**Kick-off: tube indexer for heat exchanger cleaning**

Industrial cleaning contractors jet exchanger tubes during plant shutdowns. Today a man stands on the tube sheet and feeds the lance by hand. They want a machine that stands on the level sheet of an upright exchanger, brings one lance over one tube after another and feeds it, with the operator 10 m away. He must see the tube's mouth.

**Reach and drive**
- Tubes 320 to 950 mm from where it stands, all round.
- Swing: 10 degrees/s, and 150 N m available. It must stay put if the air fails.
- Radial travel: 50 mm/s, and 400 N available.
- Lance: up to 700 mm/s, at least 400 N on a wet hose, never over 700 N. Hose and nozzle hang with 5 kg.
- A lance that backs out must be stopped inside the machine.

**What it meets**
- Tubes of 21 mm bore, in triangles at 31.75 mm pitch. Later jobs have bores from 14.8 to 24.8 mm.
- A flange ring, 1,000 to 1,150 mm from the sheet's centre, with its face up to 60 mm above or 140 mm below the sheet.
- Hoses of 8 to 13 mm, first 11.5 mm, with couplings of 20 mm. The first lance is 210 mm long and rigid, with a 16 mm stop sleeve.
- Plant air at 7 bar, 20 l/s at most. No electricity above 24 V on the sheet.

**Handling**
- 50 kg complete. It goes through a 610 mm manway in pieces of at most 20 kg.
- Fixing it to the sheet takes no tools, drilling or welding.
- It lives in spray, scale and grit.

We will build 40 a year. It is a premium product: a lost shutdown hour hurts the customer more than our price, but waste still counts. We are a small machine shop with sheet metal work. Our brake cannot fold deep, narrow channels, and this volume carries simple dies and patterns, not hardened casting or injection tools.

## Design

**What tries to tip it**

1. *The blocked lance sets the structure.* I let the feed slip at 620 N, under the 700 N limit. At the outer stop the outlet is 1,050 mm out, so a blocked lance lifts the arm with 620 × 1.05 = 650 N m. The weight of beam, carriage, feeder and wheel post gives back about 190. The base must hold 460 N m.

**One arm instead of a gantry**

2. *A polar arm.* A gantry over a 1.9 m tube field needs two rails and a bridge. At the beam's 3.2 kg/m that is about 18 kg, against 4.2 kg for one arm, and the 50 kg limit has no room for it. The price is a blind disc round the base, cleared from a second standing place about 650 mm off centre.

3. *A wheel under the far end.* Without it the base would also carry the dead weight of beam, carriage and feeder, about 165 N m at full reach. The wheel runs at radius 1,077, on the flange ring. Its 30 mm square post slides in a sleeve and is clamped by a knob, from 70 mm above the sheet to 160 below.

4. *The beam* is a 6063 extrusion, 66 × 52 mm, with vee-edged flanges as rails and milled notches as the rack. With the arm lifted off its wheel, 620 N × 0.94 m over about 15,000 mm³ gives 40 MPa at a notch, of 6063-T6's 170 at yield; the peak at the notch's ends and its fatigue have yet to be worked out.

**Holding on by the tubes**

5. *Three expanding anchors.* The base tips over an edge 84 mm from its middle, so ballast would need 460 / 0.084 / 9.81 = 560 kg, and magnets fail on stainless sheets. Each anchor is a coned pin in a toothed four-finger collet, 20.6 mm across for the 21 mm bore. Its jaw moves it from 64.5 to 82 mm out to find a tube. Then a 1 in 4 ramp lifts the cone by 13 / 4 = 3.25 mm, and the 1 in 3.5 taper spreads the fingers by 0.9. One knob does both. At 2 N m its M10 spindle pulls 2 / (0.2 × 0.010) = 1,000 N, and the ramp, after friction, makes about 2,000 N of it. Other bores need other collets, and the small ones a thinner lance too.

**Turning and travelling on throttled air**

6. *Swing.* Air motor, 20:54 spur stage and single-start 50-tooth worm give 135 to 1. A planetary drive alone would need a brake; the worm's 4.8 degree lead locks. At full pressure the motor would stall at three times the torque the anchors should see, so a sealed 2 bar limiter holds it to 3 N m: 3 × 135 × 0.48 = 195 N m, or 195 / (3 × 0.0733) = 890 N sideways on each anchor. Two 30208 taper bearings carry the arm on a hollow 304 shaft. The 460 N m put 86 MPa into its plain 40/25 mm section, and about 105 where the keyway cuts it, of some 205 at yield; the keyway's own peak has to be added.

7. *Traverse.* The same motor and limiter drive a bought 15:1 worm reducer and an 18-tooth pinion of 36 mm pitch radius. 400 N needs 14.4 N m, and the reducer bears 16. Stall gives about 23 N m, or 650 N, against its 32. The drive hangs on a pivot under a toggle clamp, so with its guard off the pinion lifts out and the carriage can be pushed by hand.

**Getting a straight lance round a corner**

8. *The feeder leans at 45 degrees.* Upright over the outlet, its 10 kg would hang 213 mm ahead of the rollers' middle. Leaning, it sits 32 mm behind that middle. Lying flat, it would need a 90 degree bend and more hose friction.

9. *The guide tube* is 48.3 × 1.6 mm, bent to 210 mm radius. Inside the bend a straight bar as thick as the 16 mm stop sleeve can be 2 × √(232.5² − 203.5²) = 225 mm long; the lance is 210. So it can come back as far as the catcher, a steel fork with a 12 mm gap that passes the 11.5 mm hose and stops the sleeve.

**Gripping a wet hose, and letting go**

10. *Two chains with rubber vee blocks.* Plain pinch wheels touch the hose in short patches; eleven pitches of chain spread the squeeze. Two springs of 695 N in a square vee give 2 × 695 × 1.41 × 0.25 = 490 N wet. Only the lower chain is driven, and dragging the upper one along takes about 120 N of that. What is left is too little, and a harder squeeze would not help: the lower chain drags as much again, so the clutch would slip first. Before release the upper chain must be driven too, from the same clutch and at every height of the upper half, with the springs eased to about 500 N: the wet grip is then 4 × 500 × 1.41 × 0.25 = 705 N, and the clutch's 620 less 2 × 120 × 500 / 695 = 170 for drag leaves 450 at the hose. How the drive gets across has to be worked out: between hoses of 7 and 15 mm the upper axles move 8 × 1.41 = 11 mm, more than a plain pair of gears can follow. The model doesn't have this yet: it still drives only the lower chain, with the springs at 695 N.

11. *A clutch, not lower pressure.* The feed motor's 32 N m stall would pull 1,580 N. Throttled to stall at 12.5 N m, it would lose most of its speed under load. A ball clutch sealed at 12.5 N m slips at 12.5 / 0.0202 = 620 N and leaves the speed alone.

**Hoses and sight**

12. Six air hoses and the camera's lead hang from overhead with the water hose and plug in on the arm's far side. None crosses the swing joint. Small 6 mm lines run from two manifolds to the indexing motors. A sealed 12 V camera and lamp stand on a mast at the beam's rear and overlook the arm. The carriage plate hides the outlet from there for most of the travel, so the holder has a socket for a second camera. Before release that camera has to become part of every machine, with its own lamp, 12 V lead and a picture at the operator's stand, and it adds to the price. Its stem must carry it out beside the guide tube and down, because from above the tube hides the mouth. Its place has to be worked out: the outlet bush ends 13 mm over the sheet with a radius of 22.3, so only a look flatter than 30 degrees reaches the middle of the mouth. From 150 mm to the side, that keeps the lens below 150 × 13 / 22.3 = 87 mm over the sheet, where camera and stem must still clear a flange ring raised by 60 and the arm's air lines. The model doesn't have this camera yet, only its socket. The operator steers by eye, so there are no encoders.

**Making forty a year**

- *Sand-cast A356, then machined:* the two gear housings. Patterns are cheap; draft is 2 degrees and machined faces carry about 2.5 mm of stock.
- *Milled 6061:* base, feeder side plates, head blocks, holder, manifolds.
- *Turned:* shafts, bushes, bearing housings, motor mount, anchors. The worm is hardened and polished, and only its journals are ground.
- *Laser-cut sheet, some of it folded or welded:* saddle, carriage, hood, guard. The hood's far wall and the wheel's fork are welded from separate pieces, because our brake cannot fold them whole.
- *Simple tools:* one extrusion die for the beam, one rubber mould for 32 friction blocks a machine.
- *Bought:* motors, clutch, small reducer, throated worm wheel, bearings, seals, chains, limiters, latches, camera.

**Assembly and service**

1. Fit shoes, jaws and spindles into the base, and screw on the sole.
2. Stack bearings and wheel on the swing shaft and put the stack into the housing. Bring in the worm; shims under cover and end cap set the play.
3. Add the spur stage, bolt the gearbox to the base, screw in the anchors, fit motor and saddle.
4. Clamp in the beam, run on the carriage, then fit stops, traverse drive and holder.
5. Build each feeder half round its chain. Screw the head blocks to the lower half and drop the upper half into their slots. Add springs, motor and hood.
6. On site, levers and hand screws join base, beam, feeder, post and mast. Grip nuts are set with the hood on.

**Check against the brief**

| Target | Verdict |
|---|---|
| 320 to 950 mm, all round | met: 288 to 1,050 mm, ±180 degrees |
| Swing 10 degrees/s, 150 N m | each met by calculation, not together: about 43 N m is left at 10 degrees/s; the buyer has to say if both are needed at once, which takes a clutch instead of the limiter |
| Travel 50 mm/s, 400 N | each met by calculation, not together: about 200 N is left at 50 mm/s; open in the same way |
| Lance 700 mm/s | met by calculation: the motor still gives about 8 N m, or 160 N at the hose after the drag of both chains |
| Wet hose 400 N, 700 N limit | missed at any grip: 490 N less 120 for the upper chain leaves 370, with wet friction and the chains' drag to be tested; limit met by calculation at 620 N if the clutch scatters by under 12%, to be tested |
| 5 kg hanging | moving it, met: 49 N of the 160 left at 700 mm/s; no brake holds it when air fails, to be tested |
| Swing stays put | worm locks by its angle; to be tested under vibration |
| Backed-out lance stopped | met for the first hose: 16 mm sleeve, 12 mm gap; one catcher for each hose size, of which the others aren't drawn yet |
| Tubes, hoses, couplings | met: collets for each bore, with thinner lances in the small ones, vees for 7 to 15 mm, narrowest fixed bore 21 mm; couplings pass by hand with catcher drawn and grip nuts run back |
| Flange ring +60 / −140 mm | met by the wheel: +70 / −160; beside a raised ring the outer end stop has to sit further in, for which the beam lacks a place |
| Air and voltage | met: 14 + 2 + 2 = 18 of 20 l/s, 12 of 24 V |
| 50 kg, pieces of 20 kg | about 45 and 16 kg estimated, without the second camera and the upper chain's drive; to be weighed |
| Manway 610 mm | met: the carriage on its beam, the widest piece, needs about 565 mm |
| Fixing without tools | met: three knobs, by hand |
| Spray, scale and grit | not shown: seals and O-rings close the swing gearbox, but chains, jaws and spindles have none; to be tested in dirty water |
| Operator sees the mouth from 10 m | missed for most of the travel with the mast camera alone; the second camera, with its lamp, is not included, and its view is to be tested |
| Cost | not costed; parts and shop hours have to be priced before release |

Weak spots still open:
- At full reach a 620 N upward thrust pulls the far anchor with about 2,400 N, more than its 2,000 N preload. The cone wedges harder, but the sole may lift slightly. The knobs must grow from 34 mm, to give at least 2 × 2,400 / 2,000 = 2.4 N m.
- The anchors' teeth can mark the tube bores. A trial in a sample tube must show how deep, and the buyer what is allowed.
- A stuck lance pulled back at full reach loads the wheel with 620 × 1.05 / 1.077 = 600 N, besides its share of the weight. The post knob, tightened by hand to 3 N m, presses with 3 / (0.2 × 0.008) = 1,875 N and holds about 2 × 0.1 × 1,875 = 375 by friction, so the post slips and the base takes the rest. It needs a positive lock that holds at any height, such as a screw spindle, which the model lacks. This needs a test.
- The front pair of acetal rollers sees about 860 N as the clutch slips. With the outlet 78 mm off the beam's middle, nearly all of it lands on the far roller, even if both pairs share the twist; the pressure on its vee has to be worked out, and is also to be tested.
- Beside a raised flange ring the operator must stop short of the outer end stop, or the guide tube hits the ring. The beam needs a second place for that stop, about 80 mm further in.

design.py (build123d, millimetres) builds the pieces and their assembly, and ends with product, the parts list, where each made piece names the folder of its shop programs. Its other words: bodies: what moves as one, the first standing still; joins: how the copies of a body hold; joints: a tree, each at 0 in the pose drawn; stops: copies that meet at the end of a range; couples: gears, screws, belts and cables; springs: their two ends; cables: drawn only; order: each copy with the way it comes from, and how far; show: about six seconds of the product at work; stands: false if it is held, hung or bolted down; mounted: what a wall, door or bench holds; digs: goes into the ground; carries: the load of its use; yearly: how many are made in a year; spec: the ratings, loads, sizes and flows of such a product; drives: what moves each axis; tools: tool points with their payload; tolerances: datums, sizes and fits that matter, by piece. Part 1 of 5:

FILE: design.py
"""Air-driven polar indexer with a single-lance chain feeder, for jetting the tubes of a heat exchanger."""

import math

from build123d import *


X, Y, Z = Vector(1, 0, 0), Vector(0, 1, 0), Vector(0, 0, 1)
CUT = Mode.SUBTRACT
LEAD_IN = 0.5  # chamfer on turned edges and on the mouths of seats
SLIP = 0.05  # comes off a spigot or shaft that slides into its bore
TIGHT, PRESS = 0.04, 0.07  # go onto a plug that is pushed in, and onto a spigot that is pressed in with nothing else to hold it
JOURNAL, CUP_FIT = 0.01, 0.03  # go onto a shaft under a bearing (k5), and come off the seat of a cup that turns (N7)

# Standard parts
PITCH = {3: 0.5, 4: 0.7, 5: 0.8, 6: 1, 8: 1.25, 10: 1.5, 12: 1.75}
CLEAR = {3: 3.4, 4: 4.5, 5: 5.5, 6: 6.6, 8: 9, 10: 11}
COUNTERBORE = {4: 8, 5: 10, 6: 11, 8: 15}
CAP_HEAD = {4: (7, 3), 5: (8.5, 4), 6: (10, 5), 8: (13, 6)}  # ISO 4762: head, key
FLAT_KEY = {3: 2, 4: 2.5, 5: 3, 6: 4, 8: 5}  # ISO 10642 and 7380
SUNK_HEAD = 2.24  # ISO 10642: head over thread
BUTTON_HEAD = {4: (7.6, 2.2), 5: (9.5, 2.75), 6: (10.5, 3.3), 8: (14, 4.4)}
HEXAGON = {5: (8, 4.7, 6.2), 6: (10, 5.2, 7), 8: (13, 6.8, 9.2), 10: (16, 8.4, 11.4)}  # flats, nut, lock nut
B6001, B6002, B6003, B6204, B3201 = (12, 28, 8), (15, 32, 9), (17, 35, 10), (20, 47, 14), (12, 32, 15.9)  # bore, outside, width
TAPER_BORE, TAPER_OD, TAPER_T, TAPER_B, TAPER_C = 40, 80, 19.75, 18, 16  # 30208
TAPER_ROLLERS, TAPER_ANGLE, TAPER_LEAN, TAPER_APEX, TAPER_REACH = 17, 13.86, 12, -131, 144.4
CIRCLIP = {14: (13.4, 1, 1.1), 17: (16.2, 1, 1.1), 40: (37.5, 1.75, 1.85)}  # DIN 471: groove, ring, groove's width
BORE_CIRCLIP, SHIM, SHOULDER_D, CAGE_ROOM = (33.7, 1.2, 1.3), 0.5, 70, 3  # DIN 472 for a bore of 32; the shims; the abutment of a 30208, and the room for its cage
LOWER_SEAL, UPPER_SEAL, WORM_SEAL = (45, 62, 8), (40, 62, 7), (20, 35, 7)
PORT, PORT_PITCH = 9.73, 0.907  # G1/8
INLET, INLET_PITCH, INLET_STUD = 13.16, 1.337, 8  # G1/4
AIR_LINE, CAMERA_LEAD, LAMP_LEAD, LANCE_HOSE = 6, 5, 4, 11.5

# Base and its lock. Heights are measured from the face of the tube sheet, which is no part of the product
BASE_H, BASE_SIDE, BASE_TIP, BASE_EDGE = 48, 87, 113, 1.5  # height, centre to a long and a short side, chamfer
LOCK_ANGLES = (90, 210, 330)
SKIRT, SKIRT_LIFT, SOLE_T, SOLE_HOLE, BASE_BORE = 3, 0.5, 10, 84, 36
SOLE_SCREWS = [(x, s * y) for x, y in ((72, 44), (86, 36)) for s in (-1, 1)]
POCKET_X, POCKET_Y, POCKET_H, POCKET_R = (42, 104), (-16, 30), 40.5, 5.5
SIGHT_X, SIGHT_SLOT, SIGHT_W = 72, 40, 13
SPINDLE_Z, SPINDLE_M, SPINDLE_D, SPINDLE_COLLAR, SPINDLE_NECK, SPINDLE_L, THRUST_WASHER = 23, 10, 12, 16, 4, 65, (12.1, 18, 1)
KNOB_BORE, KNOB_PIN, KNOB_PIN_Z = (8, 13), (3, 12), 4.5
TUBE_BORE, TUBE_PITCH = 21, 31.75  # tubes 25 x 2 or 1 in 14 BWG, in triangles, which the lance's stop sleeve enters; any three within the jaws' reach will do
ANCHOR_Y, ANCHOR_L, ANCHOR_M, ANCHOR_TOP, ANCHOR_THREAD = 17, 48, 8, 30, 18  # beside the spindle, under the sheet's face, and over it
CONE_TOP, CONE_D, CONE_TAPER, CONE_TIP = -24, 14, 3.5, (11, 1.5)  # it widens by 1 in 3.5
COLLET_PLAY, COLLET_BORE, COLLET_COLLAR, COLLET_Z, COLLET_NECK = 0.4, 8.2, 16, (0.5, 6.6), -5
COLLET_SHOULDER = -1.5  # a neck wider than the collar ends here, and stays clear of the sole while the cushion yields
FINGER_D, FINGER_SLIT, COLLET_TIP, COLLET_TEETH, TOOTH_PITCH, TOOTH_LAND, TOOTH_H = 11, 1, -38, 6, 2, 0.2, 0.4
ANCHOR_WASHER, CUSHION = (8.4, 16, 1.6), (ANCHOR_M, 16, 2)
SHEET = Pos(0, 0, ANCHOR_L)  # sole and wheel stand on this face; z = 0 is at the tips of the anchors, down in their tubes
JAW_L, JAW_R, JAW_PLAY, JAW_NUT, JAW_REACH, JAW_SLOT = 31, 5, 0.1, 16, (64.5, 82), 9  # the reach is the anchor's
RAMP_Y, RAMP_Z, RAMP_RISE, RAMP_STROKE, RAMP_PLAY = 8, 18.5, 1 / 4, 13, 0.3
SHOE_L, SHOE_H, SHOE_SPOT, SHOE_PIN, SHOE_PIN_Y, SHOE_PIN_IN = 18, 12, 1.5, (4, 16), 25.8, 9
ANCHOR_AT = math.sqrt((4 * TUBE_PITCH) ** 2 / 3 - ANCHOR_Y**2)  # in three tubes that are four pitches apart
SHAFT_PCD, SHAFT_SCREW_ANGLE, SHAFT_SCREW_SINK, SHAFT_DOWEL, SHAFT_DOWELS = 66, 15, 32.5, (8, 16), (60, 240)
DOWEL_POSITION = 0.02  # the zone that the dowel holes of base and shaft lie in

# Swing drive; heights from the worm's axis
WORM_Z, WORM_CENTRES = 116, 62
WORM_MODULE, WHEEL_TEETH, WORM_D, WORM_HALF, WORM_PLAY = 2, 50, 24, 22, 0.12
WORM_LEAD = math.pi * WORM_MODULE
WORM_ANGLE = math.degrees(math.atan(WORM_MODULE / WORM_D))
WHEEL_FACE, WHEEL_RIM, WHEEL_HUB, WHEEL_HUB_D, WHEEL_KEY = 16, 105, 36.5, 54, (12, 8, 36)
CUP_BACK = WHEEL_HUB / 2 + TAPER_T
CONE_NOSE = WHEEL_HUB / 2 + TAPER_B
SHAFT_FLANGE, SHAFT_FLANGE_T, SHAFT_BORE, SHAFT_TOP = 84, 10, 25, 50
SHAFT_FOOT = BASE_H - WORM_Z
DRUM_D, DRUM_Z, CHAMBER_D, CHAMBER_TOP, NECK_D, NECK_TOP, NECK_BORE = 138, (-46, 25), 108, 16, 96, 52, 44
BOLSTER_X, BOLSTER_L, BOLSTER_W, BOLSTER_TOP, SADDLE_SCREW_Y = 44, 104, 20, 71, 14
BARREL_D, BARREL_X, TUNNEL_D, TUNNEL_RELIEF = 68, (-60, 102), 40, 50
FLANGE_D, FLANGE_T, BARREL_BAND, BARREL_COLLAR = 112, 14, (71, -48), (76, 70)  # band and collar: across, and where they end
PLUG_X, PLUG_Y, PLUG_M, PLUG_BOSS = 30, -101, 12, 26
DRAFT, STOCK, BLEND = 2, 2.5, 3  # of the castings
COVER_D, COVER_T, COVER_SPIGOT, COVER_SPIGOT_H, COVER_PCD = 135, 8, 112, 10, 124
COVER_RING, CAP_RING, CARRIER_RING, RING_GROOVE = (108, 2.5), (44, 1.5), (47, 1.5), (0.8, 1.3)  # O-rings, and their grooves' depth and width in cords
CAP_L, CAP_D, CAP_SQUARE, CAP_PLATE, CAP_SPIGOT, CAP_PCD, CAP_HOLLOW = 24, 66, 67, 11, 6, 56, 20
CAP_FACE = BARREL_X[0] - SHIM
WORM_BEARINGS = (CAP_FACE + CAP_SPIGOT, 64)
CARRIER_D, CARRIER_T, CARRIER_NOSE = 62, 5, 50
SPUR_MODULE, SPUR_PINION, SPUR_GEAR, SPUR_X, SPUR_FACE, SPUR_BORE, SPUR_KEY = 1, 20, 54, 122, 12, 14, (5, 5, 10)
SPUR_PLAY, SPACER_BORE, MOTOR_KEYWAY = 0.06, 17.5, (3, 6, 36)
SPUR_CENTRES = SPUR_MODULE * (SPUR_PINION + SPUR_GEAR) / 2
PRE_D, PRE_T, PRE_L, PRE_LOBE, PRE_PCD, PRE_ANGLES = 125, 10, 64, 68, 100, (60, 135, 225, 300)
PRE_STEPS = ((82, 22), (70, 46), (52, 56), (32, 62))  # across, height
PRE_ROOM, PRE_ROOM_H, TAIL_BEARING = 58, 34, 137
ADAPTER_D, ADAPTER_L = 72, 44
ADAPTER_X = BARREL_X[1] + PRE_L

# Indexing motor in its cage; heights from the motor plate's underside
MOTOR_D, MOTOR_NOSE, MOTOR_END, MOTOR_TAIL, MOTOR_SLEEVE, MOTOR_SHAFT, MOTOR_KEY = 35, 2, 176, 20, (45, 165), (10, 22), 3
MOTOR_PLATE_D, MOTOR_PLATE_T, MOTOR_PILOT, CAGE_PCD = 74, 12, 4, 57
FLANGE_SCREWS, MOTOR_SLIT, MOTOR_CLAMP, MOTOR_CLAMP_THREAD = (0, 90, 270), 2, (-30.5, 14, MOTOR_PLATE_T / 2), 12  # the slit lies at 180 degrees
ROD_D, ROD_L, ROD_THREAD, RING_D, RING_BORE, RING_T, RING_BAR = 8, 196, 16, 74, 42, 6, 6
ELBOW_AT, SILENCER_AT, ELBOW_H, ELBOW_REACH = (4, 7.5), -10, 14, 17

# Beam and its clamps
BEAM_X, BEAM_Z, BEAM_H, BEAM_W, BEAM_FLANGE, BEAM_TIP, BEAM_WEB = (-240, 1058), 197, 52, 66, 8, 1.5, 34
BEAM_HOLLOW, BEAM_GROOVE_Y, BEAM_HOLE, BEAM_HOLE_X = (26, 40), 16, 22, 1013
BEAM_TOP = BEAM_Z + BEAM_H
RACK_MODULE, PINION_TEETH, NOTCH_W, NOTCH_L, NOTCHES = 4, 18, 6.4, 18, range(-45, 57)
RACK_PITCH, PINION_R = math.pi * RACK_MODULE, RACK_MODULE * PINION_TEETH / 2
SADDLE_L, SADDLE_W, SADDLE_T = 228, 124, 10
CLAMP_Y, CLAMP_H, CLAMP_SCREW_Y, BAR_L, BAR_SCREW_X, END_CLAMP_L = (24, 33.2, 52), 16, 42.5, 216, 88, 50
CLAMP_NOTCH, CLAMP_PIN, CLAMP_PIN_X = (6, 4), (5, 24), -19
CLAMP_HEEL = (4, 0.5)
STOP_L, STOP_H, STOP_Y, STOP_Z, STOP_SCREWS, STOP_SINK = 40, 16, 52.5, 222, 20, 9.5
STOP_RIB = (5, 12)  # inside the far web, for the stops' screws
TRAVEL = (-300, 470)

# Manifolds, where the hoses from the remote control plug in; y is measured from the beam's middle
MANIFOLD_X, MANIFOLD_Y, MANIFOLD_T, MANIFOLD_LANES, MANIFOLD_AT = 26, (49, 92), 20, (-14, 14), (10, 250)
MANIFOLD_SCREWS, OUTLET_PORT_Y, AIR_WAY, LIMITER_L = ((-20, 56), (20, 56)), 70, 6, 34
CAMERA_SOCKET_AT, CAMERA_SOCKET_M = (34, 78), 16

# Carriage
PLATE_X, PLATE_Y, PLATE_Z, PLATE_T, PLATE_R = (215, 515), (-82, 75), 260, 8, 12
PLATE_TOP = PLATE_Z + PLATE_T
PLATE_NOTCH, PINION_SLOT = (287, 381, -31), (84, 16)
ROLLER_X, ROLLER_Y, ROLLER_D, ROLLER_W, ROLLER_SEAT, ROLLER_ECCENTRIC = (243, 484), 52.5, 47, (-14, 7), 5, 0.75
ROLLER_Z = BEAM_TOP - BEAM_FLANGE / 2
BUSH_D, BUSH_FLATS, BUSH_COLLAR, BOLT_BORE = 18, 15, 1, 8.2
PINION_X, PINION_Z, PINION_W, PINION_TIP, PINION_TOOTH, PINION_BORE, PINION_SHOULDER = 343, BEAM_TOP + PINION_R + 0.2, 10, 41.5, 6, 16, 19
REDUCER_Y, REDUCER_X, REDUCER_Z, REDUCER_W, REDUCER_HUB, REDUCER_BORE = -58, (-40, 28), (-30, 33), 44, 50, 12
REDUCER_CENTRES, REDUCER_FLANGE, REDUCER_RATIO, REDUCER_SCREWS = 25, 41, 15, (-8, 18)
CRADLE_WALL, CRADLE_Y, CRADLE_Z, CRADLE_WINDOW = 8, (-30, 24), (-35, 32), (-28, 21, -27)
PIVOT, PIVOT_R, PIVOT_HOLE, EAR_Y, PAD_X, PAD_Y, PAD_H = (55, 25), 12, 10.2, (-14, -6), -70, (12, 24), 12
LUG, LUG_T = ((383, 0), (413, 0), (409, 55, 5), (383, 55, 5)), 12
TOGGLE_AT, TOGGLE_SCREWS, TOGGLE_REACH = (262, -40), 22, 19
GUARD_R, GUARD_W, GUARD_T, GUARD_BEND, GUARD_FOOT, GUARD_FIN = 53, 29, 1.5, 1.5, 18, (-32, 84)
HOSE_BLOCK, HOSE_BLOCK_WAYS, GREASE_HOLE = (20, 28, 24), (-4.5, 4.5), (40, 14)
CHEEK_Y, CHEEK_T = (0, 63), 6
CHEEK = ((415, 0), (507, 0), (507, 24, 3), (471, 24, 8), (449, 52, 10), (428, 52, 10), (415, 34, 10))
CHEEK_SPARE = (496, 12)

# Guide tube and holder; the holder's sizes are along, across and above the hose, from the feeder's middle
OUTLET_X, OUTLET_Y, OUTLET_Z, TILT, KNEE_Z, FEEDER_BACK = 577, 78, 13, 45, 271.5, 347
GUIDE_D, GUIDE_WALL, GUIDE_R, GUIDE_IN = 48.3, 1.6, 210, 30
GUIDE_END, GUIDE_SEAT, OUTLET_L, OUTLET_BORE = 18, 48.7, 38, 21
OUTLET_SCREW_Z, OUTLET_HEIGHTS = 28, (OUTLET_Z, 16, 19, 10)  # over the sheet
OUTLET_MOUTH, OUTLET_FUNNEL = (30, 10), 16
HOLDER_X, HOLDER_Y, HOLDER_H, HOLDER_SCREWS, HOLDER_HOLES = (184, 252), (-OUTLET_Y, 50), 54, (198, 236), ((244, -52), (235, -16))
BRACKET = ((184, -27), (184, -76, 3), (214, -90, 8), (252, -90, 8), (266, -76, 3), (266, -22), (252.1, -22), (252.1, -27))
BRACKET_BOLTS, BRACKET_HOLES = ((219, -79), (256, -70)), ((198, -34), (259, -29))
SOCKET_AT, SOCKET_D, SOCKET_BORE, SOCKET_DEEP, SOCKET_OPEN = (216, -43), 30, 25, 24, 6
LEVER_X, TAB_Y, TAB_T, TAB_EDGE = 194, 36, 4, 11
TAB_WING, TAB_SCREWS = -31, ((TAB_Y, 0), (31, -19))  # the tab runs on under the tube, to a second screw
CATCHER_X, CATCHER_T, CATCHER_RIB, CATCHER_TAB, KNOB_NECK = 214, 12, 3, (14, 46, 9), (12, 30)
CATCHER_Y, CATCHER_FOOT, CATCHER_GAP, CATCHER_PLAY, CATCHER_NOTCH, CATCHER_STUD = (-17, 22), -16, 12, 0.5, (14, 8.6), 35
CATCHER_ROUND, CATCHER_WAY = 3, 37  # on the throat's edges, and the straight part of the slot
INDEX_D, INDEX_END, THROAT_D = 30, 207, 34
NOZZLE_D, NOZZLE_L, NOZZLE_Z, STINGER_D, STINGER_L, FERRULE = 13, 20, 18, 10, 200, (16, 30)

# Feeder
FEED_HALF, FEED_W, FEED_Z, HEAD_T, HEAD_SLOT, HOOD_T, HOOD_BEND = 136, 90, (-84, 100), 24, 16, 1.5, 3
HEAD_IN = FEED_HALF - HEAD_T
SIDE_Y, SIDE_SCREWS, SIDE_SCREW_X, BOTTOM_T, BOTTOM_SCREW_X = (20, 32), (-63, -27), 122, 4, 44
SIDE_MID, SIDE_SCREW_HOLE = sum(SIDE_Y) / 2, 28
SIDE_GAP, UPPER_TOP, SPRING_SEAT, SPRING_GAP, WINDOW = 3.5, 76, 13, 30, (20, 9, 30, 62)
KEEL_X, KEEL_DROP, KEEL_R = (10, 45), 27, 10  # the upper plates deepen under their springs, into a dip in the lower ones
CHAIN_PITCH, CHAIN_ROLLER, CHAIN_INNER, CHAIN_PLATE, CHAIN_H, CHAIN_RUN = 12.7, 8.51, 7.75, 1.6, 11.8, 11  # 08B-1
SPROCKET_TEETH, SPROCKET_D, SPROCKET_W = 10, 46.6, 7
SPROCKET_R = CHAIN_PITCH / 2 / math.sin(math.pi / SPROCKET_TEETH)
AXLE_X, AXLE_Z, AXLE_D, AXLE_SHOULDER = CHAIN_RUN * CHAIN_PITCH / 2, 40, 19, 22
CHAIN_TOP, SADDLE_SIDE, SADDLE_SHEET, SADDLE_NUT = 7.6, 18, 1.2, (5.5, 3.2)
BLOCK_SIDE, BLOCK_H, BLOCK_GRIP, BLOCK_HOLE, BLOCK_CARRIER_T = 22, 8.3, 0.25, 7, 2.5
CUP_D, CUP_FLANGE, CUP_END, CUP_LARGE_END, CUP_ECCENTRIC = 38, 44, 39, 44, 1
CUP_RELIEF, CUP_SLOT, AXLE_FLOAT, BEARING_WASHER = (26, 2), (4.5, 3), 0.5, (15.1, 21, 1)
GUIDE_BLOCK_L, GUIDE_BLOCK_H, GUIDE_RIB, GUIDE_RELIEF, GUIDE_BOLT_X = 80, 27, 7, 8, 22
SPRING_D, SPRING_WIRE, SPRING_COILS, SPRING_L, SPRING_FREE, GRIP_LIFT = 27, 4.5, 9.5, 74, 92, 11  # 695 N each, and 1120 at full lift
GRIP_NUT, GRIP_HEXAGON, STUD_L, STUD_IN = (18, 10), (13, 7), 160, 20
GRIP_SHANK, GRIP_THREAD = (10, 22), 14
TANG, TANG_L, FORK_Y, FORK_SLOT, FORK_PILOT, FORK_SINK = 10, 10, (46, 59.5), 9.7, (16, 2), 4.5
CLUTCH_D, CLUTCH_L, CLUTCH_RING, CLUTCH_PCD, CLUTCH_SCREWS, CLUTCH_TORQUE = 36, 28, 8.5, 25, (60, 120, 240, 300), 12.5
MOUNT_D, MOUNT_FLANGE, MOUNT_FLANGE_T, MOUNT_PCD, MOUNT_COLLAR, MOUNT_END, MOUNT_SET_Y = 50, 80, 8, 66, 64, 114, (95, 107)
FEED_MOTOR_D, FEED_MOTOR_Y, FEED_SHAFT, FEED_KEY, FEED_CAP, FEED_EXHAUST = 40, (88, 244), (12, 21), 4, (46, 28), (0, 9)
FEED_PORTS, FEED_PORT_R = (-110, -30), 21
NIPPLE_D, NIPPLE_L, NIPPLE_STUD, NIPPLE_BORE, FINE = 36, 24, (30, 18), 22, 1.5
LOCK_RING_D, LOCK_RING_L, LOCK_RING_LIP, LOCK_RING_RUN_OUT, INDEX_COLLAR = 50, 24, 4, 2.5, (34, 3)
DOG_W, DOG_L = 8, 3  # keep the feeder from turning on its nipple
HOOD_SEAM = 70  # the far wall is welded on below it, as a brake cannot fold so deep a channel
HOOD_SLOT, HOOD_TAB_W, NAME_PLATE, NAME_PLATE_AT = 40, 78, (93, 57, 0.8), (-27, 18)
HANDLE_X, HANDLE_Z, HANDLE_D, HANDLE_POST, HANDLE_SINK = 78, 38, 25, (30, 28, 53), 4
LATCH_Z, LATCH_SCREWS, CLAW_BAR, CLAW_REACH = 76, (-34, -22), (4, 20), 9
KEEPER_SLOT = (3.4, 22)

# Wheel post
SLEEVE_X, SLEEVE_W, SLEEVE_WALL, SLEEVE_H, POST_W, POST_WALL, POST_Z = 1076, 35, 2, 108, 30, 3, (119, 487)
POST_X = SLEEVE_X + (SLEEVE_W - POST_W) / 2 - SLEEVE_WALL  # the knob presses the post against the sleeve's outer wall
FOOT_T, FOOT_X, FOOT_CLAMP_X = 8, (-76, 25), -47
POST_KNOB_Z, POST_BOSS, POST_KNOB_D, POST_STUD = 275, (16, 17), 42, 25
WHEEL_D, WHEEL_W, WHEEL_AXLE, FORK_W, FORK_L, FORK_T, FORK_R = 100, 29, 12, 40, 44, 3, 14

# Camera mast
MAST_X, MAST_W, MAST_WALL, MAST_TOP = -223, 20, 2, 585
SOCKET_L, SOCKET_W, SOCKET_T, SOCKET_RIM = 60, 140, 10, (49, 59, 13)
MAST_FOOT, MAST_HEAD, MAST_SCREW_Y, SWIVEL_PAD = (48, 8), (36, 48, 5), 17.5, 6
SWIVEL_BASE, SWIVEL_BALL_Z, SWIVEL_BALL, SWIVEL_STEM, SWIVEL_TOP, SWIVEL_PLATE = (40, 48, 17), 62, 22, 9, 91, (40, 52, 12)
CAMERA_BRACKET = ((10, 0), (10, 58), (-34, 58, 3), (-34, 50), (-17, 0))
CAMERA_BRACKET_W, CAMERA_BRACKET_WALL, CAMERA_BRACKET_H = 68, 6, 58
LAMP, LAMP_Z, CAMERA, CAMERA_Z, COWL_T = (34, 66, 38), 19, (36, 33, 29), 13, 1.5


# Features that many pieces share. Each works on the part that is being built.


def frame(at, way=Z, across=None):
    return Plane(origin=at, z_dir=way, x_dir=across).location


def ring_of(d, angles, z=0, about=(0, 0)):
    return [(about[0] + d / 2 * math.cos(math.radians(a)), about[1] + d / 2 * math.sin(math.radians(a)), z) for a in angles]


def block(x0, x1, y0, y1, z0, z1, mode=Mode.ADD):
    with Locations(((x0 + x1) / 2, (y0 + y1) / 2, (z0 + z1) / 2)):
        Box(abs(x1 - x0), abs(y1 - y0), abs(z1 - z0), mode=mode)


def rod(d, length, spots=((0, 0, 0),), way=Z, mode=Mode.ADD):
    with Locations(*[frame(spot, way) for spot in spots]):
        Cylinder(d / 2, length, align=(Align.CENTER, Align.CENTER, Align.MIN), mode=mode)


def taper(d0, d1, length, spots=((0, 0, 0),), way=Z, mode=Mode.ADD):
    with Locations(*[frame(spot, way) for spot in spots]):
        Cone(d0 / 2, d1 / 2, length, align=(Align.CENTER, Align.CENTER, Align.MIN), mode=mode)


def drill(d, depth, spots, way=-Z):
    rod(d, depth, spots, way, CUT)


def tap(m, depth, spots, way=-Z, pitch=None):
    """A blind thread, with the tap drill two pitches deeper."""
    pitch = pitch or PITCH[m]
    drill(m, depth, spots, way)
    drill(math.ceil(10 * (m - pitch) - 0.01) / 10, depth + 2 * pitch, spots, way)


def counterbore(m, through, sink, spots, way=-Z):
    drill(CLEAR[m], through, spots, way)
    drill(COUNTERBORE[m], sink, spots, way)


def countersink(m, through, spots, way=-Z):
    drill(CLEAR[m], through, spots, way)
    taper(SUNK_HEAD * m, m, (SUNK_HEAD - 1) * m / 2, spots, way, CUT)


def seat(d, depth, spots, way=-Z):
    """A bore that fits, with its lead-in."""
    drill(d, depth, spots, way)
    taper(d + 2 * LEAD_IN, d, LEAD_IN, spots, way, CUT)


def outline(corners, plane=Plane.XY):
    """A sketch through corners (u, v) or (u, v, radius)."""
    with BuildSketch(plane) as sketch:
        points = [c[:2] for c in corners]
        turning = sum(a[0] * b[1] - a[1] * b[0] for a, b in zip(points, points[1:] + points[:1]))
        Polygon(*(points if turning > 0 else points[::-1]), align=None)
        for u, v, radius in (c for c in corners if len(c) == 3 and c[2]):
            fillet(sketch.vertices().sort_by_distance((u, v, 0))[0], radius)
    return sketch.sketch


def panel(u0, u1, v0, v1, radius=0, plane=Plane.XY):
    return outline([(u0, v0, radius), (u1, v0, radius), (u1, v1, radius), (u0, v1, radius)], plane)


def side(y):
    """The plane of x and z at y. What is drawn on it extrudes toward -y."""
    return Plane.XZ.offset(-y)


def turned(outside, inside=None, edge=LEAD_IN):
    """Revolves about z. A contour is its first z, then a row (d, z) for each step or (d, d, z) for each cone. Square edges are chamfered."""

    def points(rows):
        z, out = rows[0], []
        for *d, end in rows[1:]:
            out += [Vector(d[0] / 2, z), Vector(d[-1] / 2, end)]
            z = end
        return out

    ring = points(outside) + points(inside or [outside[0], (0, outside[-1][-1])])[::-1]
    ring = [p for p, q in zip(ring, ring[1:] + ring[:1]) if (p - q).length > 1e-6]
    corners = []
    for a, b, c in zip(ring[-1:] + ring, ring, ring[1:] + ring[:1]):
        u, v = b - a, c - b
        square = b.X > 0 and u.cross(v).Z > 0 and abs(u.dot(v)) < 1e-6 and min(u.length, v.length) > 3.7 * edge > 0
        corners += [b - u.normalized() * edge, b + v.normalized() * edge] if square else [b]
    revolve(outline([(p.X, p.Y) for p in corners], Plane.XZ), Axis.Z)


def hexagon(flats, z0, z1, mode=Mode.ADD):
    extrude(outline([p[:2] for p in ring_of(flats / math.cos(math.pi / 6), range(0, 360, 60))], Plane.XY.offset(z0)), z1 - z0, mode=mode)


def key_seat(key, z, floor):
    """The seat of a parallel key in a shaft along z, open toward +x."""
    with BuildSketch(Plane.YZ.offset(floor)) as sketch:
        with Locations((0, z)):
            SlotOverall(key[2], key[0], rotation=90)
    extrude(sketch.sketch, key[1], mode=CUT)


def key_floor(d, key):
    return d / 2 - 0.6 * key[1]


def keyway_top(d, key):
    return key_floor(d, key) + key[1] + 0.2


def involute(module, teeth, play, plane=Plane.XY, turn=0, shift=0, rim=math.inf, corner=0.4):
    """The section of a gear of 20 degrees, with a tooth on +x. shift moves its profile outward, as far as the rim; corner is the height of the fillet at its root, in modules."""
    pitch, slope = module * teeth / 2, math.tan(math.radians(20))
    base, root, tip = pitch * math.cos(math.radians(20)), pitch + shift - 1.25 * module, min(pitch + shift + module, rim / 2)

    def half(r):
        lean = math.acos(min(base / r, 1))
        return math.degrees(((math.pi * module / 2 - play) / 2 + shift * slope) / pitch + slope - math.radians(20) - math.tan(lean) + lean)

    def at(r, angle):
        return Vector(r, 0).rotate(Axis.Z, angle + turn)

    foot = root + corner * module
    gap = half(foot) + math.degrees((corner - 0.05) * module / root)
    with BuildLine() as tooth:
        for s in (-1, 1):
            Line(at(root, s * gap), at(foot, s * half(foot)))
            ThreePointArc(*[at(r, s * half(r)) for r in (foot, (foot + tip) / 2, tip)])
        ThreePointArc(at(tip, -half(tip)), at(tip, 0), at(tip, half(tip)))
        Line(at(root, gap), at(root, 360 / teeth - gap))
    edges = tooth.edges()
    return plane * Face(Wire([edge.rotate(Axis.Z, 360 * k / teeth) for k in range(teeth) for edge in edges]))


# Standard parts


def cap_screw(m, length):
    with BuildPart() as screw:
        turned([-length, (m, 0), (CAP_HEAD[m][0], m - 0.5), (CAP_HEAD[m][0], CAP_HEAD[m][0] - 1, m)], edge=0)
        hexagon(CAP_HEAD[m][1], 0.45 * m, m, CUT)
    return screw.part


def sunk_screw(m, length):
    with BuildPart() as screw:
        turned([-length, (m, (1 - SUNK_HEAD) * m / 2), (m, SUNK_HEAD * m, 0)])
        hexagon(FLAT_KEY[m], -0.44 * m, 0, CUT)
    return screw.part


def button_screw(m, length):
    d, h = BUTTON_HEAD[m]
    with BuildPart() as screw:
        turned([-length, (m, 0), (d, 0.15 * h), (d, 0.88 * d, 0.45 * h), (0.88 * d, 0.68 * d, 0.8 * h), (0.68 * d, 0.48 * d, h)], edge=0)
        hexagon(FLAT_KEY[m], 0.3 * h, h, CUT)
    return screw.part


def hexagon_bolt(m, length):
    with BuildPart() as bolt:
        turned([-length, (m, 0)])
        hexagon(HEXAGON[m][0], 0, 0.65 * m)
    return bolt.part


def set_screw(m, length):
    with BuildPart() as screw:
        turned([-length, (m, 0)])
        hexagon(m / 2, -0.6 * m, 0, CUT)
    return screw.part


def stud(m, length):
    with BuildPart() as bar:
        turned([-length, (m, 0)])
    return bar.part


def dowel(d, length):
    with BuildPart() as pin:
        turned([0, (d, length)], edge=0)
    return pin.part


def lock_nut(m):
    flats, high, over = HEXAGON[m]
    with BuildPart() as nut:
        hexagon(flats, 0, high)
        taper(0.94 * flats, 0.8 * flats, over - high, [(0, 0, high)])
        drill(m, over, [(0, 0, 0)], Z)
    return nut.part


def washer(bore, outside, thick):
    with BuildPart() as ring:
        turned([0, (outside, thick)], [0, (bore, thick)], edge=0)
    return ring.part


def inner_ring(size):
    bore, outside, wide = size
    with BuildPart() as ring:
        turned([0, (bore + 0.32 * (outside - bore), wide)], [0, (bore + 1, bore, 0.5), (bore, wide - 0.5), (bore, bore + 1, wide)], edge=0)
    return ring.part


def outer_ring(size):
    """With the balls and both seals."""
    bore, outside, wide = size
    race, lip = bore + 0.32 * (outside - bore) + 0.1, bore + 0.7 * (outside - bore)
    with BuildPart() as ring:
        turned([0, (outside - 1, outside, 0.5), (outside, wide - 0.5), (outside, outside - 1, wide)], [0, (lip, 0.3), (race, wide - 0.3), (lip, wide)], edge=0)
    return ring.part


def make_taper_cup():
    slope = math.tan(math.radians(TAPER_ANGLE))
    with BuildPart() as ring:
        turned([0, (TAPER_OD - 3, TAPER_OD, 1.5), (TAPER_OD, TAPER_C)], [0, (0.1 - 2 * TAPER_APEX * slope, 0.1 + 2 * (TAPER_C - TAPER_APEX) * slope, TAPER_C)], edge=0)
    return ring.part


def make_taper_cone():
    half = math.radians(TAPER_ANGLE - TAPER_LEAN)
    slope, long = math.tan(math.radians(TAPER_LEAN) - half), 0.68 * TAPER_B
    low, high = TAPER_T - 0.87 * TAPER_B, TAPER_T - 0.19 * TAPER_B
    d_low, d_high = (2 * (z - TAPER_APEX) * slope + 0.4 for z in (low, high))
    with BuildPart() as ring:
        turned([TAPER_T - TAPER_B, (d_low + 2, low), (d_low, d_high, high), (d_high + 6, TAPER_T)], [TAPER_T - TAPER_B, (TAPER_BORE, TAPER_T)])
        with Locations(*[Rot(0, 0, 360 * k / TAPER_ROLLERS) * Pos(0, 0, TAPER_APEX) * Rot(0, TAPER_LEAN, 0) * Pos(0, 0, TAPER_REACH) for k in range(TAPER_ROLLERS)]):
            Cone((TAPER_REACH - long / 2) * math.tan(half), (TAPER_REACH + long / 2) * math.tan(half), long)
    return ring.part


def lip_seal(size):
    """The air side lies on z = 0."""
    r, h, w = size[0] / 2, (size[1] - size[0]) / 2, size[2]
    case = [(0.93, 0), (1, 0.1), (1, 0.9), (0.93, 1), (0.76, 1), (0.72, 0.95), (0.72, 0.28)]
    lip = [(0.3, 0.28), (0.25, 0.42), (0.3, 0.56), (0.4, 0.62), (0.36, 0.88), (0.3, 0.95), (0.23, 0.95), (0, 0.72), (0.2, 0.28), (0.22, 0)]
    with BuildPart() as seal:
        revolve(outline([(r + a * h, b * w) for a, b in case] + [(r + a * w, b * w) for a, b in lip], Plane.XZ), Axis.Z)
    return seal.part


def circlip(d):
    groove, thick, _ = CIRCLIP[d]
    wide = 1.2 + 0.08 * d
    with BuildPart() as ring:
        with BuildSketch():
            with Locations((0.2 * wide, 0)):
                Circle(groove / 2 + 0.8 * wide)
            with Locations((-groove / 2 - 0.5 * wide, 0)):
                RectangleRounded(1.6 * wide, 3.4 * wide, 0.3 * wide)
            Circle(groove / 2, mode=CUT)
            Rectangle(d, 1.2 * wide, align=(Align.MAX, Align.CENTER), mode=CUT)
        extrude(amount=thick)
    return ring.part


def make_bore_circlip():
    groove, thick, _ = BORE_CIRCLIP
    with BuildPart() as ring:
        with BuildSketch():
            Circle(groove / 2)
            with Locations((0, -0.6)):
                Circle(groove / 2 - 2.6, mode=CUT)
            with Locations((0, 3.6 - groove / 2)):
                Rectangle(14, 3.6)
            Rectangle(6.6, groove, align=(Align.CENTER, Align.MAX), mode=CUT)
        extrude(amount=thick)
    return ring.part


def make_e_clip():
    with BuildPart() as clip:
        rod(18.5, 1.1)
        drill(9, 1.1, [(0, 0, 0)], Z)
        extrude(outline([(0, -3.8), (3, -3.8), (10, -6), (10, 6), (3, 3.8), (0, 3.8)]), 1.1, mode=CUT)
    return clip.part


def parallel_key(key):
    """It stands on x = 0, along z."""
    with BuildPart() as bar:
        with BuildSketch(Plane.YZ):
            SlotOverall(key[2], key[0], rotation=90)
        extrude(amount=key[1])
    return bar.part


def ring_groove(ring, bore, z):
    """The rows of a spigot's contour up to and through the groove whose middle is at z. It squeezes the cord by a fifth."""
    deep, wide = (share * ring[1] for share in RING_GROOVE)
    return (bore - SLIP, z - wide / 2), (bore - 2 * deep, z + wide / 2)


def o_ring(ring, bore):
    """As it is stretched into its groove."""
    with BuildPart() as seal:
        Torus(bore / 2 - (RING_GROOVE[0] - 0.5) * ring[1], ring[1] / 2)
    return seal.part


def star_knob(d, m, length):
    """The hub's face lies on z = 0. A negative length is the depth of a bore, with a hole across it for a pin."""
    with BuildPart() as knob:
        with BuildSketch(Plane.XY.offset(0.32 * d)) as lobes:
            Circle(d / 2)
            with PolarLocations(0.56 * d, 6):
                Circle(0.15 * d, mode=CUT)
            fillet(lobes.vertices(), 0.05 * d)
        extrude(amount=0.32 * d)
        turned([0, (0.4 * d, 0.2 * d), (0.4 * d, 0.66 * d, 0.33 * d), (0.66 * d, 0.64 * d), (0.66 * d, 0.4 * d, 0.68 * d)])
        rod(m, abs(length), way=-Z if length > 0 else Z, mode=Mode.ADD if length > 0 else CUT)
        if length < 0:
            drill(KNOB_PIN[0], d, [(-d / 2, 0, KNOB_PIN_Z)], X)
    return knob.part


def make_post_knob():
    """Three lobes. The hub's face lies on z = 0."""
    with BuildPart() as knob:
        with BuildSketch(Plane.XY.offset(13)) as lobes:
            Circle(POST_KNOB_D / 2)
            with PolarLocations(0.7 * POST_KNOB_D, 3):
                Circle(0.42 * POST_KNOB_D, mode=CUT)
            fillet(lobes.vertices(), 4)
        extrude(amount=10)
        turned([-POST_STUD, (8, 0), (16, 20, 14)])
    return knob.part


def make_catcher_knob():
    """Its neck bears on z = 0."""
    star = star_knob(25, 8, KNOB_NECK[1] + CATCHER_STUD)
    with BuildPart() as knob:
        add(Pos(0, 0, KNOB_NECK[1]) * star)
        rod(*KNOB_NECK)
    return knob.part


def clamping_lever(m, length, reach):
    """The seat lies on z = 0, and the handle points to +x."""
    with BuildPart() as lever:
        extrude(outline([(0, 11), (0, 22), (reach, 31, 3), (reach, 23.5, 3), (0.7 * reach, 21, 20)], side(4.5)), 9)
        turned([-length, (m, 0), (13, 6), (18, 15, 24)])
    return lever.part


def make_thumb_screw():
    with BuildPart() as screw:
        turned([-25, (8, 0), (14, 3), (22, 11)])
        drill(2.5, 8, ring_of(23, range(0, 360, 30), 3), Z)
    return screw.part


# Base


def base_outline(inset, radius, z):
    tip = BASE_TIP - inset
    half = (BASE_SIDE - inset - tip / 2) / math.cos(math.pi / 6)
    return outline([(*tuple(Vector(tip, s * half).rotate(Axis.Z, a))[:2], radius) for a in LOCK_ANGLES for s in (-1, 1)], Plane.XY.offset(z))


def at_each_lock(spots, z):
    return [Vector(x, y, z).rotate(Axis.Z, a) for a in LOCK_ANGLES for x, y in spots]


def make_base():
    with BuildPart() as base:
        extrude(base_outline(0, 4, SKIRT_LIFT), BASE_H - SKIRT_LIFT)
        chamfer(base.edges().group_by(Axis.Z)[-1], BASE_EDGE)
        extrude(base_outline(SKIRT, 10.5, 0), SOLE_T, mode=CUT)
        for a in LOCK_ANGLES:
            way, across = X.rotate(Axis.Z, a), Plane.XY.rotated((0, 0, a))
            extrude(panel(*POCKET_X, *POCKET_Y, POCKET_R, across), POCKET_H, mode=CUT)
            with BuildSketch(across):
                with Locations((SIGHT_X, ANCHOR_Y)):
                    SlotOverall(SIGHT_SLOT, SIGHT_W)
            extrude(amount=BASE_H, mode=CUT)
            seat(SPINDLE_D, BASE_TIP - POCKET_X[1] + 1, [way * BASE_TIP + Z * SPINDLE_Z], -way)
        drill(6, 14, at_each_lock(SOLE_SCREWS, SOLE_T), Z)
        drill(5, BASE_H, at_each_lock(SOLE_SCREWS, SOLE_T), Z)
        seat(BASE_BORE, BASE_H, [(0, 0, BASE_H)])
        counterbore(8, BASE_H, SHAFT_SCREW_SINK, ring_of(SHAFT_PCD, range(SHAFT_SCREW_ANGLE, 360, 90)), Z)
        drill(SHAFT_DOWEL[0], SHAFT_DOWEL[1] / 2 + 1, ring_of(SHAFT_PCD, SHAFT_DOWELS, BASE_H))
    return base.part


def make_sole_plate():
    """Its slots guide the collets' collars, end their travel, and drain the pockets."""
    with BuildPart() as sole:
        with BuildSketch():
            add(base_outline(SKIRT + 0.3, 11, 0))
            Circle(SOLE_HOLE / 2, mode=CUT)
            with Locations(*[Rot(0, 0, a) * Pos(sum(JAW_REACH) / 2, ANCHOR_Y) for a in LOCK_ANGLES]):
                SlotOverall(JAW_REACH[1] - JAW_REACH[0] + COLLET_COLLAR, COLLET_COLLAR + 0.4, mode=CUT)
        extrude(amount=SOLE_T)
        countersink(6, SOLE_T, at_each_lock(SOLE_SCREWS, 0), Z)
    return sole.part


JAW_HALF = JAW_L / 2
JAW_THREAD = JAW_HALF - 5.5  # where it begins
JAW_Y = (POCKET_Y[0] + JAW_PLAY, POCKET_Y[1] - JAW_PLAY)
JAW_Z = (SOLE_T + JAW_PLAY, POCKET_H - JAW_PLAY)
SHOE_Z = RAMP_Z - RAMP_RISE * RAMP_STROKE / 2  # at the ramp's foot, with the anchor released
SHOE_PIN_SLOT = (RAMP_STROKE + SHOE_PIN[0] + 0.8, SHOE_PIN[0] + 0.8)


def ramp(half, floor, high, y):
    """A band that rises toward the swing axis."""
    return outline([(x, floor - RAMP_RISE * x + up) for x, up in ((-half, 0), (half, 0), (half, high), (-half, high))], side(y))


def make_anchor_jaw():
    """z is measured from the tube sheet. While the anchor hangs free the jaw carries it along, to find a tube. Once it stands in one, the spindle draws the ramp on under the shoe,
    which lifts the pin's cone into the collet and then pulls the base down: 2 N m at the knob give 2000 N. Run back, the ramp's roof pushes the cone free."""
    with BuildPart() as jaw:
        extrude(panel(-JAW_HALF, JAW_HALF, *JAW_Y, JAW_R, Plane.XY.offset(JAW_Z[0])), JAW_Z[1] - JAW_Z[0])
        extrude(ramp(JAW_HALF + 1, RAMP_Z, SHOE_H + RAMP_PLAY, POCKET_Y[1]), POCKET_Y[1] - RAMP_Y, mode=CUT)
        for y, size, floor in ((ANCHOR_Y, (RAMP_STROKE + ANCHOR_M, JAW_SLOT), 0), (SHOE_PIN_Y, SHOE_PIN_SLOT, RAMP_Z + SHOE_H / 2)):
            with BuildSketch(Plane.XY.offset(floor)):
                with Locations((0, y)):
                    SlotOverall(*size)
            extrude(amount=POCKET_H, mode=CUT)
        drill(SPINDLE_M, JAW_L, [(JAW_HALF, 0, SPINDLE_Z)], -X)
        drill(SPINDLE_D + 1, JAW_HALF - JAW_THREAD, [(JAW_HALF, 0, SPINDLE_Z)], -X)
        drill(CLEAR[SPINDLE_M], JAW_HALF + JAW_THREAD - JAW_NUT, [(-JAW_HALF, 0, SPINDLE_Z)], X)
    return jaw.part


SHOE_FACE = SHOE_Z + SHOE_H - SHOE_SPOT  # the floor of its spot faces


def make_anchor_shoe():
    """The anchor screws into it. Its dowel keeps it in the ramp while the anchor is out."""
    spots = [(0, y, SHOE_FACE) for y in (ANCHOR_Y, SHOE_PIN_Y)]
    with BuildPart() as shoe:
        extrude(ramp(SHOE_L / 2, SHOE_Z, SHOE_H, JAW_Y[1] - JAW_PLAY), JAW_Y[1] - RAMP_Y - 3 * JAW_PLAY)
        for d, spot in zip((ANCHOR_M, SHOE_PIN[0]), spots):
            drill(d + 1, SHOE_H, [spot], Z)
            drill(d, 2 * SHOE_H, [spot])
    return shoe.part


def cone_z(d):
    return CONE_TOP - (d - ANCHOR_M) * CONE_TAPER


def make_anchor_pin():
    """It is screwed into the shoe with the fingers, until the cushion is snug. One pin serves all collets."""
    tip, high = CONE_TIP
    with BuildPart() as pin:
        turned([-ANCHOR_L, (tip, CONE_D, high - ANCHOR_L), (CONE_D, cone_z(CONE_D)), (CONE_D, ANCHOR_M, CONE_TOP), (ANCHOR_M, ANCHOR_TOP - 1), (ANCHOR_M, ANCHOR_M - 2, ANCHOR_TOP)])
    return pin.part


def collet_blank(tube_bore=TUBE_BORE):
    d, (low, top) = tube_bore - COLLET_PLAY, COLLET_Z
    teeth = [COLLET_TIP + 1 + k * TOOTH_PITCH for k in range(COLLET_TEETH)]
    rows = [row for z in teeth for row in ((d - 2 * TOOTH_H, z + (TOOTH_PITCH - TOOTH_LAND) / 2), (d - 2 * TOOTH_H, d, z + TOOTH_PITCH - TOOTH_LAND), (d, z + TOOTH_PITCH))]
    with BuildPart() as blank:
        turned([COLLET_TIP, (d - 2 * TOOTH_H, d, teeth[0] - TOOTH_LAND), (d, teeth[0]), *rows, (FINGER_D, COLLET_NECK - 2), (FINGER_D, d, COLLET_NECK), (d, COLLET_SHOULDER if d > COLLET_COLLAR else low), (COLLET_COLLAR, top)],
               [COLLET_TIP, (ANCHOR_M + (CONE_TOP - COLLET_TIP) / CONE_TAPER, COLLET_BORE, cone_z(COLLET_BORE)), (COLLET_BORE, top)], edge=0)
    return blank.part


def make_anchor_collet(tube_bore=TUBE_BORE):
    """Four toothed fingers, which the ramp's stroke spreads by 0.9. The harder the base pulls, the harder the cone wedges them; the neck takes side loads at the tube's mouth.
    There is one for each bore, changed without tools: 21 (25 x 2, and 1 in 14 BWG), 24.8 (30 x 2.6) and, for thinner lances, 14.8 (3/4 in 14 BWG) and 15.7 (16 BWG, and 20 x 2)."""
    blank = collet_blank(tube_bore)
    with BuildPart() as collet:
        add(blank)
        block(-tube_bore, tube_bore, -FINGER_SLIT / 2, FINGER_SLIT / 2, COLLET_TIP, COLLET_NECK - 2, CUT)
        block(-FINGER_SLIT / 2, FINGER_SLIT / 2, -tube_bore, tube_bore, COLLET_TIP, COLLET_NECK - 2, CUT)
    return collet.part


SPINDLE_WALL = THRUST_WASHER[2] + BASE_TIP - POCKET_X[1] + 0.2
SPINDLE_THREAD_END = -SPINDLE_WALL - 7


def make_lock_spindle():
    """The collar bears on z = 0."""
    wall = SPINDLE_WALL
    with BuildPart() as spindle:
        turned([-SPINDLE_L, (8, SPINDLE_M, 1 - SPINDLE_L), (SPINDLE_M, SPINDLE_THREAD_END), (7.8, -wall - 3.5), (SPINDLE_D - SLIP, -wall - 1.15), (9, -wall), (SPINDLE_D - SLIP, 0),
                (SPINDLE_COLLAR, SPINDLE_NECK), (KNOB_BORE[0] - 0.02, SPINDLE_NECK + KNOB_BORE[1] - 1)])
        drill(KNOB_PIN[0], SPINDLE_COLLAR, [(-SPINDLE_COLLAR / 2, 0, SPINDLE_NECK + KNOB_PIN_Z)], X)
    return spindle.part


# Swing drive


def make_swing_shaft():
    groove, _, wide = CIRCLIP[TAPER_BORE]
    with BuildPart() as shaft:
        turned([SHAFT_FOOT - 4, (BASE_BORE - SLIP, SHAFT_FOOT), (SHAFT_FLANGE, SHAFT_FOOT + SHAFT_FLANGE_T), (LOWER_SEAL[0], -CONE_NOSE), (TAPER_BORE + JOURNAL, CONE_NOSE), (groove, CONE_NOSE + wide),
                (TAPER_BORE + JOURNAL, SHAFT_TOP - 1.5), (TAPER_BORE + JOURNAL, TAPER_BORE - 1.5, SHAFT_TOP)],
               [SHAFT_FOOT - 4, (SHAFT_BORE + 6, SHAFT_BORE, SHAFT_FOOT - 1), (SHAFT_BORE, SHAFT_TOP - 3), (SHAFT_BORE, SHAFT_BORE + 6, SHAFT_TOP)])
        drill(8, SHAFT_FLANGE_T, ring_of(SHAFT_PCD, range(SHAFT_SCREW_ANGLE, 360, 90), SHAFT_FOOT), Z)
        drill(SHAFT_DOWEL[0], SHAFT_FLANGE_T, ring_of(SHAFT_PCD, SHAFT_DOWELS, SHAFT_FOOT), Z)
        key_seat(WHEEL_KEY, 0, key_floor(TAPER_BORE, WHEEL_KEY))
    return shaft.part


def throat_section(z):
    """Off the middle the worm's thread falls away and has wound on, and the wheel's teeth follow it."""
    r = WORM_D / 2 + WORM_MODULE
    turn = math.degrees(math.asin(z / r)) / WHEEL_TEETH
    return involute(WORM_MODULE, WHEEL_TEETH, WORM_PLAY, Plane.XY.offset(z), turn, r - math.sqrt(r**2 - z**2), WHEEL_RIM, 0.25)


def make_worm_wheel():
    """Throated, so that it bears on the worm along lines: 400 MPa at 150 N m, and 455 at the stall, where this bronze bears 520."""
    with BuildPart() as wheel:
        loft([throat_section(k * WHEEL_FACE / 4) for k in range(-2, 3)])
        turned([-WHEEL_HUB / 2, (WHEEL_HUB_D, WHEEL_HUB / 2)])
        for s in (-1, 1):
            seat(TAPER_BORE + SLIP, WHEEL_HUB / 2, [(0, 0, s * WHEEL_HUB / 2)], -s * Z)
        block(0, keyway_top(TAPER_BORE, WHEEL_KEY), -WHEEL_KEY[0] / 2, WHEEL_KEY[0] / 2, -WHEEL_HUB, WHEEL_HUB, CUT)
    return wheel.part


WORM_ROOT = WORM_D - 2.4 * WORM_MODULE
WORM_GROOVE = WORM_LEAD / 2 - 2.4 * WORM_MODULE * math.tan(math.radians(20))  # its width at the root


def worm_blank(stock=0.0):
    """With stock on the journals, which are ground."""
    (left, right), over = WORM_BEARINGS, JOURNAL + stock
    groove, _, wide = CIRCLIP[SPUR_BORE]
    with BuildPart() as blank:
        turned([left, (B6204[0] + over, left + B6204[2]), (WORM_D + 2 * WORM_MODULE, -WORM_HALF - 12), (WORM_ROOT - 0.4, -WORM_HALF), (WORM_D + 2 * WORM_MODULE, WORM_HALF), (WORM_ROOT - 0.4, WORM_HALF + 12), (25, right),
                (B6204[0] + over, SPUR_X), (SPUR_BORE - 0.02, SPUR_X + SPUR_FACE), (groove, SPUR_X + SPUR_FACE + wide), (SPUR_BORE - 0.02, TAIL_BEARING), (B6001[0] + over, TAIL_BEARING + B6001[2])])
    return blank.part

def make_worm_shaft():  # its flanks are polished after hardening, not ground
    rise = 2.2 * WORM_MODULE + 0.5
    top = WORM_GROOVE / 2 + rise * math.tan(math.radians(20))
    section = outline([(WORM_ROOT / 2, -WORM_GROOVE / 2), (WORM_ROOT / 2 + rise, -top), (WORM_ROOT / 2 + rise, top), (WORM_ROOT / 2, WORM_GROOVE / 2)], Plane.XZ)
    turn = sweep(section, Helix(WORM_LEAD, WORM_LEAD, WORM_D / 2), is_frenet=True)
    blank = worm_blank()
    with BuildPart() as shaft:
        add(blank)
        for k in range(-4, 4):
            add(Pos(0, 0, k * WORM_LEAD) * turn, mode=CUT)
        key_seat(SPUR_KEY, SPUR_X + SPUR_FACE / 2, key_floor(SPUR_BORE, SPUR_KEY))
    return shaft.part


def make_spur_gear():
    with BuildPart() as gear:
        extrude(involute(SPUR_MODULE, SPUR_GEAR, SPUR_PLAY), SPUR_FACE)
        for z, way in ((0, Z), (SPUR_FACE, -Z)):
            seat(SPUR_BORE, SPUR_FACE / 2, [(0, 0, z)], way)
        block(0, keyway_top(SPUR_BORE, SPUR_KEY), -SPUR_KEY[0] / 2, SPUR_KEY[0] / 2, 0, SPUR_FACE, CUT)
    return gear.part


PINION_FACE = SPUR_FACE + 2
PINION_CLIP = ADAPTER_X + ADAPTER_L - MOTOR_PILOT - SPUR_X
PINION_END = PINION_CLIP + 3.5
PINION_SPACER = PINION_CLIP - PINION_FACE - 2 * B6003[2]


def make_spur_pinion():
    groove, _, wide = CIRCLIP[B6003[0]]
    with BuildPart() as pinion:
        extrude(involute(SPUR_MODULE, SPUR_PINION, SPUR_PLAY), PINION_FACE)
        turned([1, (B6003[0] + JOURNAL, PINION_CLIP), (groove, PINION_CLIP + wide), (B6003[0] + JOURNAL, PINION_END)])
        seat(MOTOR_SHAFT[0], MOTOR_SHAFT[1], [(0, 0, PINION_END)])
        key_seat(MOTOR_KEYWAY, PINION_END, MOTOR_KEY)  # open to the end, for the motor's key
    return pinion.part


def make_pinion_spacer():
    with BuildPart() as spacer:
        turned([0, (22, PINION_SPACER)], [0, (SPACER_BORE, PINION_SPACER)])
    return spacer.part


def swing_casting():
    """The housing's outside, parted at the worm's axis, with stock on the faces that are machined."""
    lean, (low, high), front = math.tan(math.radians(DRAFT)), (DRUM_Z[0] - STOCK, DRUM_Z[1]), -WORM_CENTRES - BARREL_D / 2
    x0, x1, back = BARREL_X[0] - 1.5 * STOCK, BARREL_X[1] + 1.5 * STOCK, FLANGE_D * math.tan(math.radians(1.5))
    (band, band_end), (collar, collar_end) = BARREL_BAND, BARREL_COLLAR
    barrel = [(x0, 0), (x0, BARREL_D / 2), (collar_end, BARREL_D / 2, 3), (collar_end + 3, collar / 2, 3), (BARREL_X[1] - FLANGE_T - 2, collar / 2, 5),
              (BARREL_X[1] - FLANGE_T, FLANGE_D / 2, 3), (x1, FLANGE_D / 2), (x1, 0)]
    with BuildPart() as body:
        revolve(outline([(x, -WORM_CENTRES - r, *corner) for x, r, *corner in barrel]), Axis((0, -WORM_CENTRES, 0), X))
        ends = [(x0, 0), (x0 + back, -FLANGE_D), (x1 - back, -FLANGE_D), (x1, 0), (x1 - back, FLANGE_D), (x0 + back, FLANGE_D)]  # their draft
        extrude(outline(ends, side(0)), 2 * FLANGE_D, mode=Mode.INTERSECT)
        revolve(outline([(0, low), (DRUM_D / 2 + low * lean, low), (DRUM_D / 2, 0), (DRUM_D / 2 - high * lean, high, 6), (NECK_D / 2 + 1, high, 4), (NECK_D / 2, NECK_TOP), (0, NECK_TOP)], Plane.XZ), Axis.Z)
        fillet(body.edges(Select.NEW), BLEND)
        with BuildSketch():
            with Locations((-BOLSTER_X, 0), (BOLSTER_X, 0)):
                SlotOverall(BOLSTER_L + 2 * lean * BOLSTER_TOP, BOLSTER_W + 2 * lean * BOLSTER_TOP, rotation=90)
        extrude(amount=BOLSTER_TOP + STOCK, taper=DRAFT)
        taper(PLUG_BOSS + 3, PLUG_BOSS, front + 14 - PLUG_Y + STOCK, [(PLUG_X, front + 14, 0)], -Y)
        fillet(body.edges(Select.NEW), BLEND)
        rod(band, band_end - BARREL_X[0] - 1, [(BARREL_X[0] + 1, -WORM_CENTRES, 0)], X)
        rib = [(front + 14, -9), (front - 2, -7, 2), (front - 2.3, 0), (front - 2, 7, 2), (front + 14, 9)]
        extrude(outline(rib, Plane.YZ.offset(BARREL_X[0] + 8)), PLUG_X - BARREL_X[0] - 8)
        extrude(panel(-32, 12, -WORM_CENTRES - 21, -WORM_CENTRES - 3, 3, Plane.XY.offset(20)), BARREL_D / 2 - 19, taper=DRAFT)  # pad for the rating plate
    return body.part


def swing_core(prints=0.0):
    """The room that is cast in the housing. The tunnel is wider between the worm's bearings, so that one boring bar passes through both seats."""
    low, top, cup, seal, neck = DRUM_Z[0] - prints, NECK_TOP + prints, TAPER_OD / 2 - 3, UPPER_SEAL[1] / 2 - 3, TAPER_BORE / 2 - 1
    chamber = [(0, low), (CHAMBER_D / 2, low), (CHAMBER_D / 2, CHAMBER_TOP, 4), (cup, CHAMBER_TOP), (cup, CUP_BACK - 3, BLEND), (seal, CUP_BACK - 3), (seal, CUP_BACK + 7, BLEND), (neck, CUP_BACK + 7), (neck, top), (0, top)]
    x0, x1, left, right, r, wide = BARREL_X[0] - prints, BARREL_X[1] + prints, WORM_BEARINGS[0] + B6204[2] + 1, WORM_BEARINGS[1] - 1, TUNNEL_D / 2, TUNNEL_RELIEF / 2
    tunnel = [(x0, 0), (x0, r), (left, r), (left, wide, BLEND), (right, wide, BLEND), (right, r), (x1, r), (x1, 0)]
    with BuildPart() as core:
        revolve(outline(chamber, Plane.XZ), Axis.Z)
        revolve(outline([(x, -WORM_CENTRES - y, *corner) for x, y, *corner in tunnel]), Axis((0, -WORM_CENTRES, 0), X))
    return core.part


def on_worm_axis(x, spots):
    return [(x, u - WORM_CENTRES, v) for u, v, _ in spots]


SADDLE_SCREWS = [(sx * BOLSTER_X, sy * SADDLE_SCREW_Y) for sx in (-1, 1) for sy in (-1, 1)]
CORNERS = (45, 135, 225, 315)
COVER_SCREWS = range(0, 360, 60)
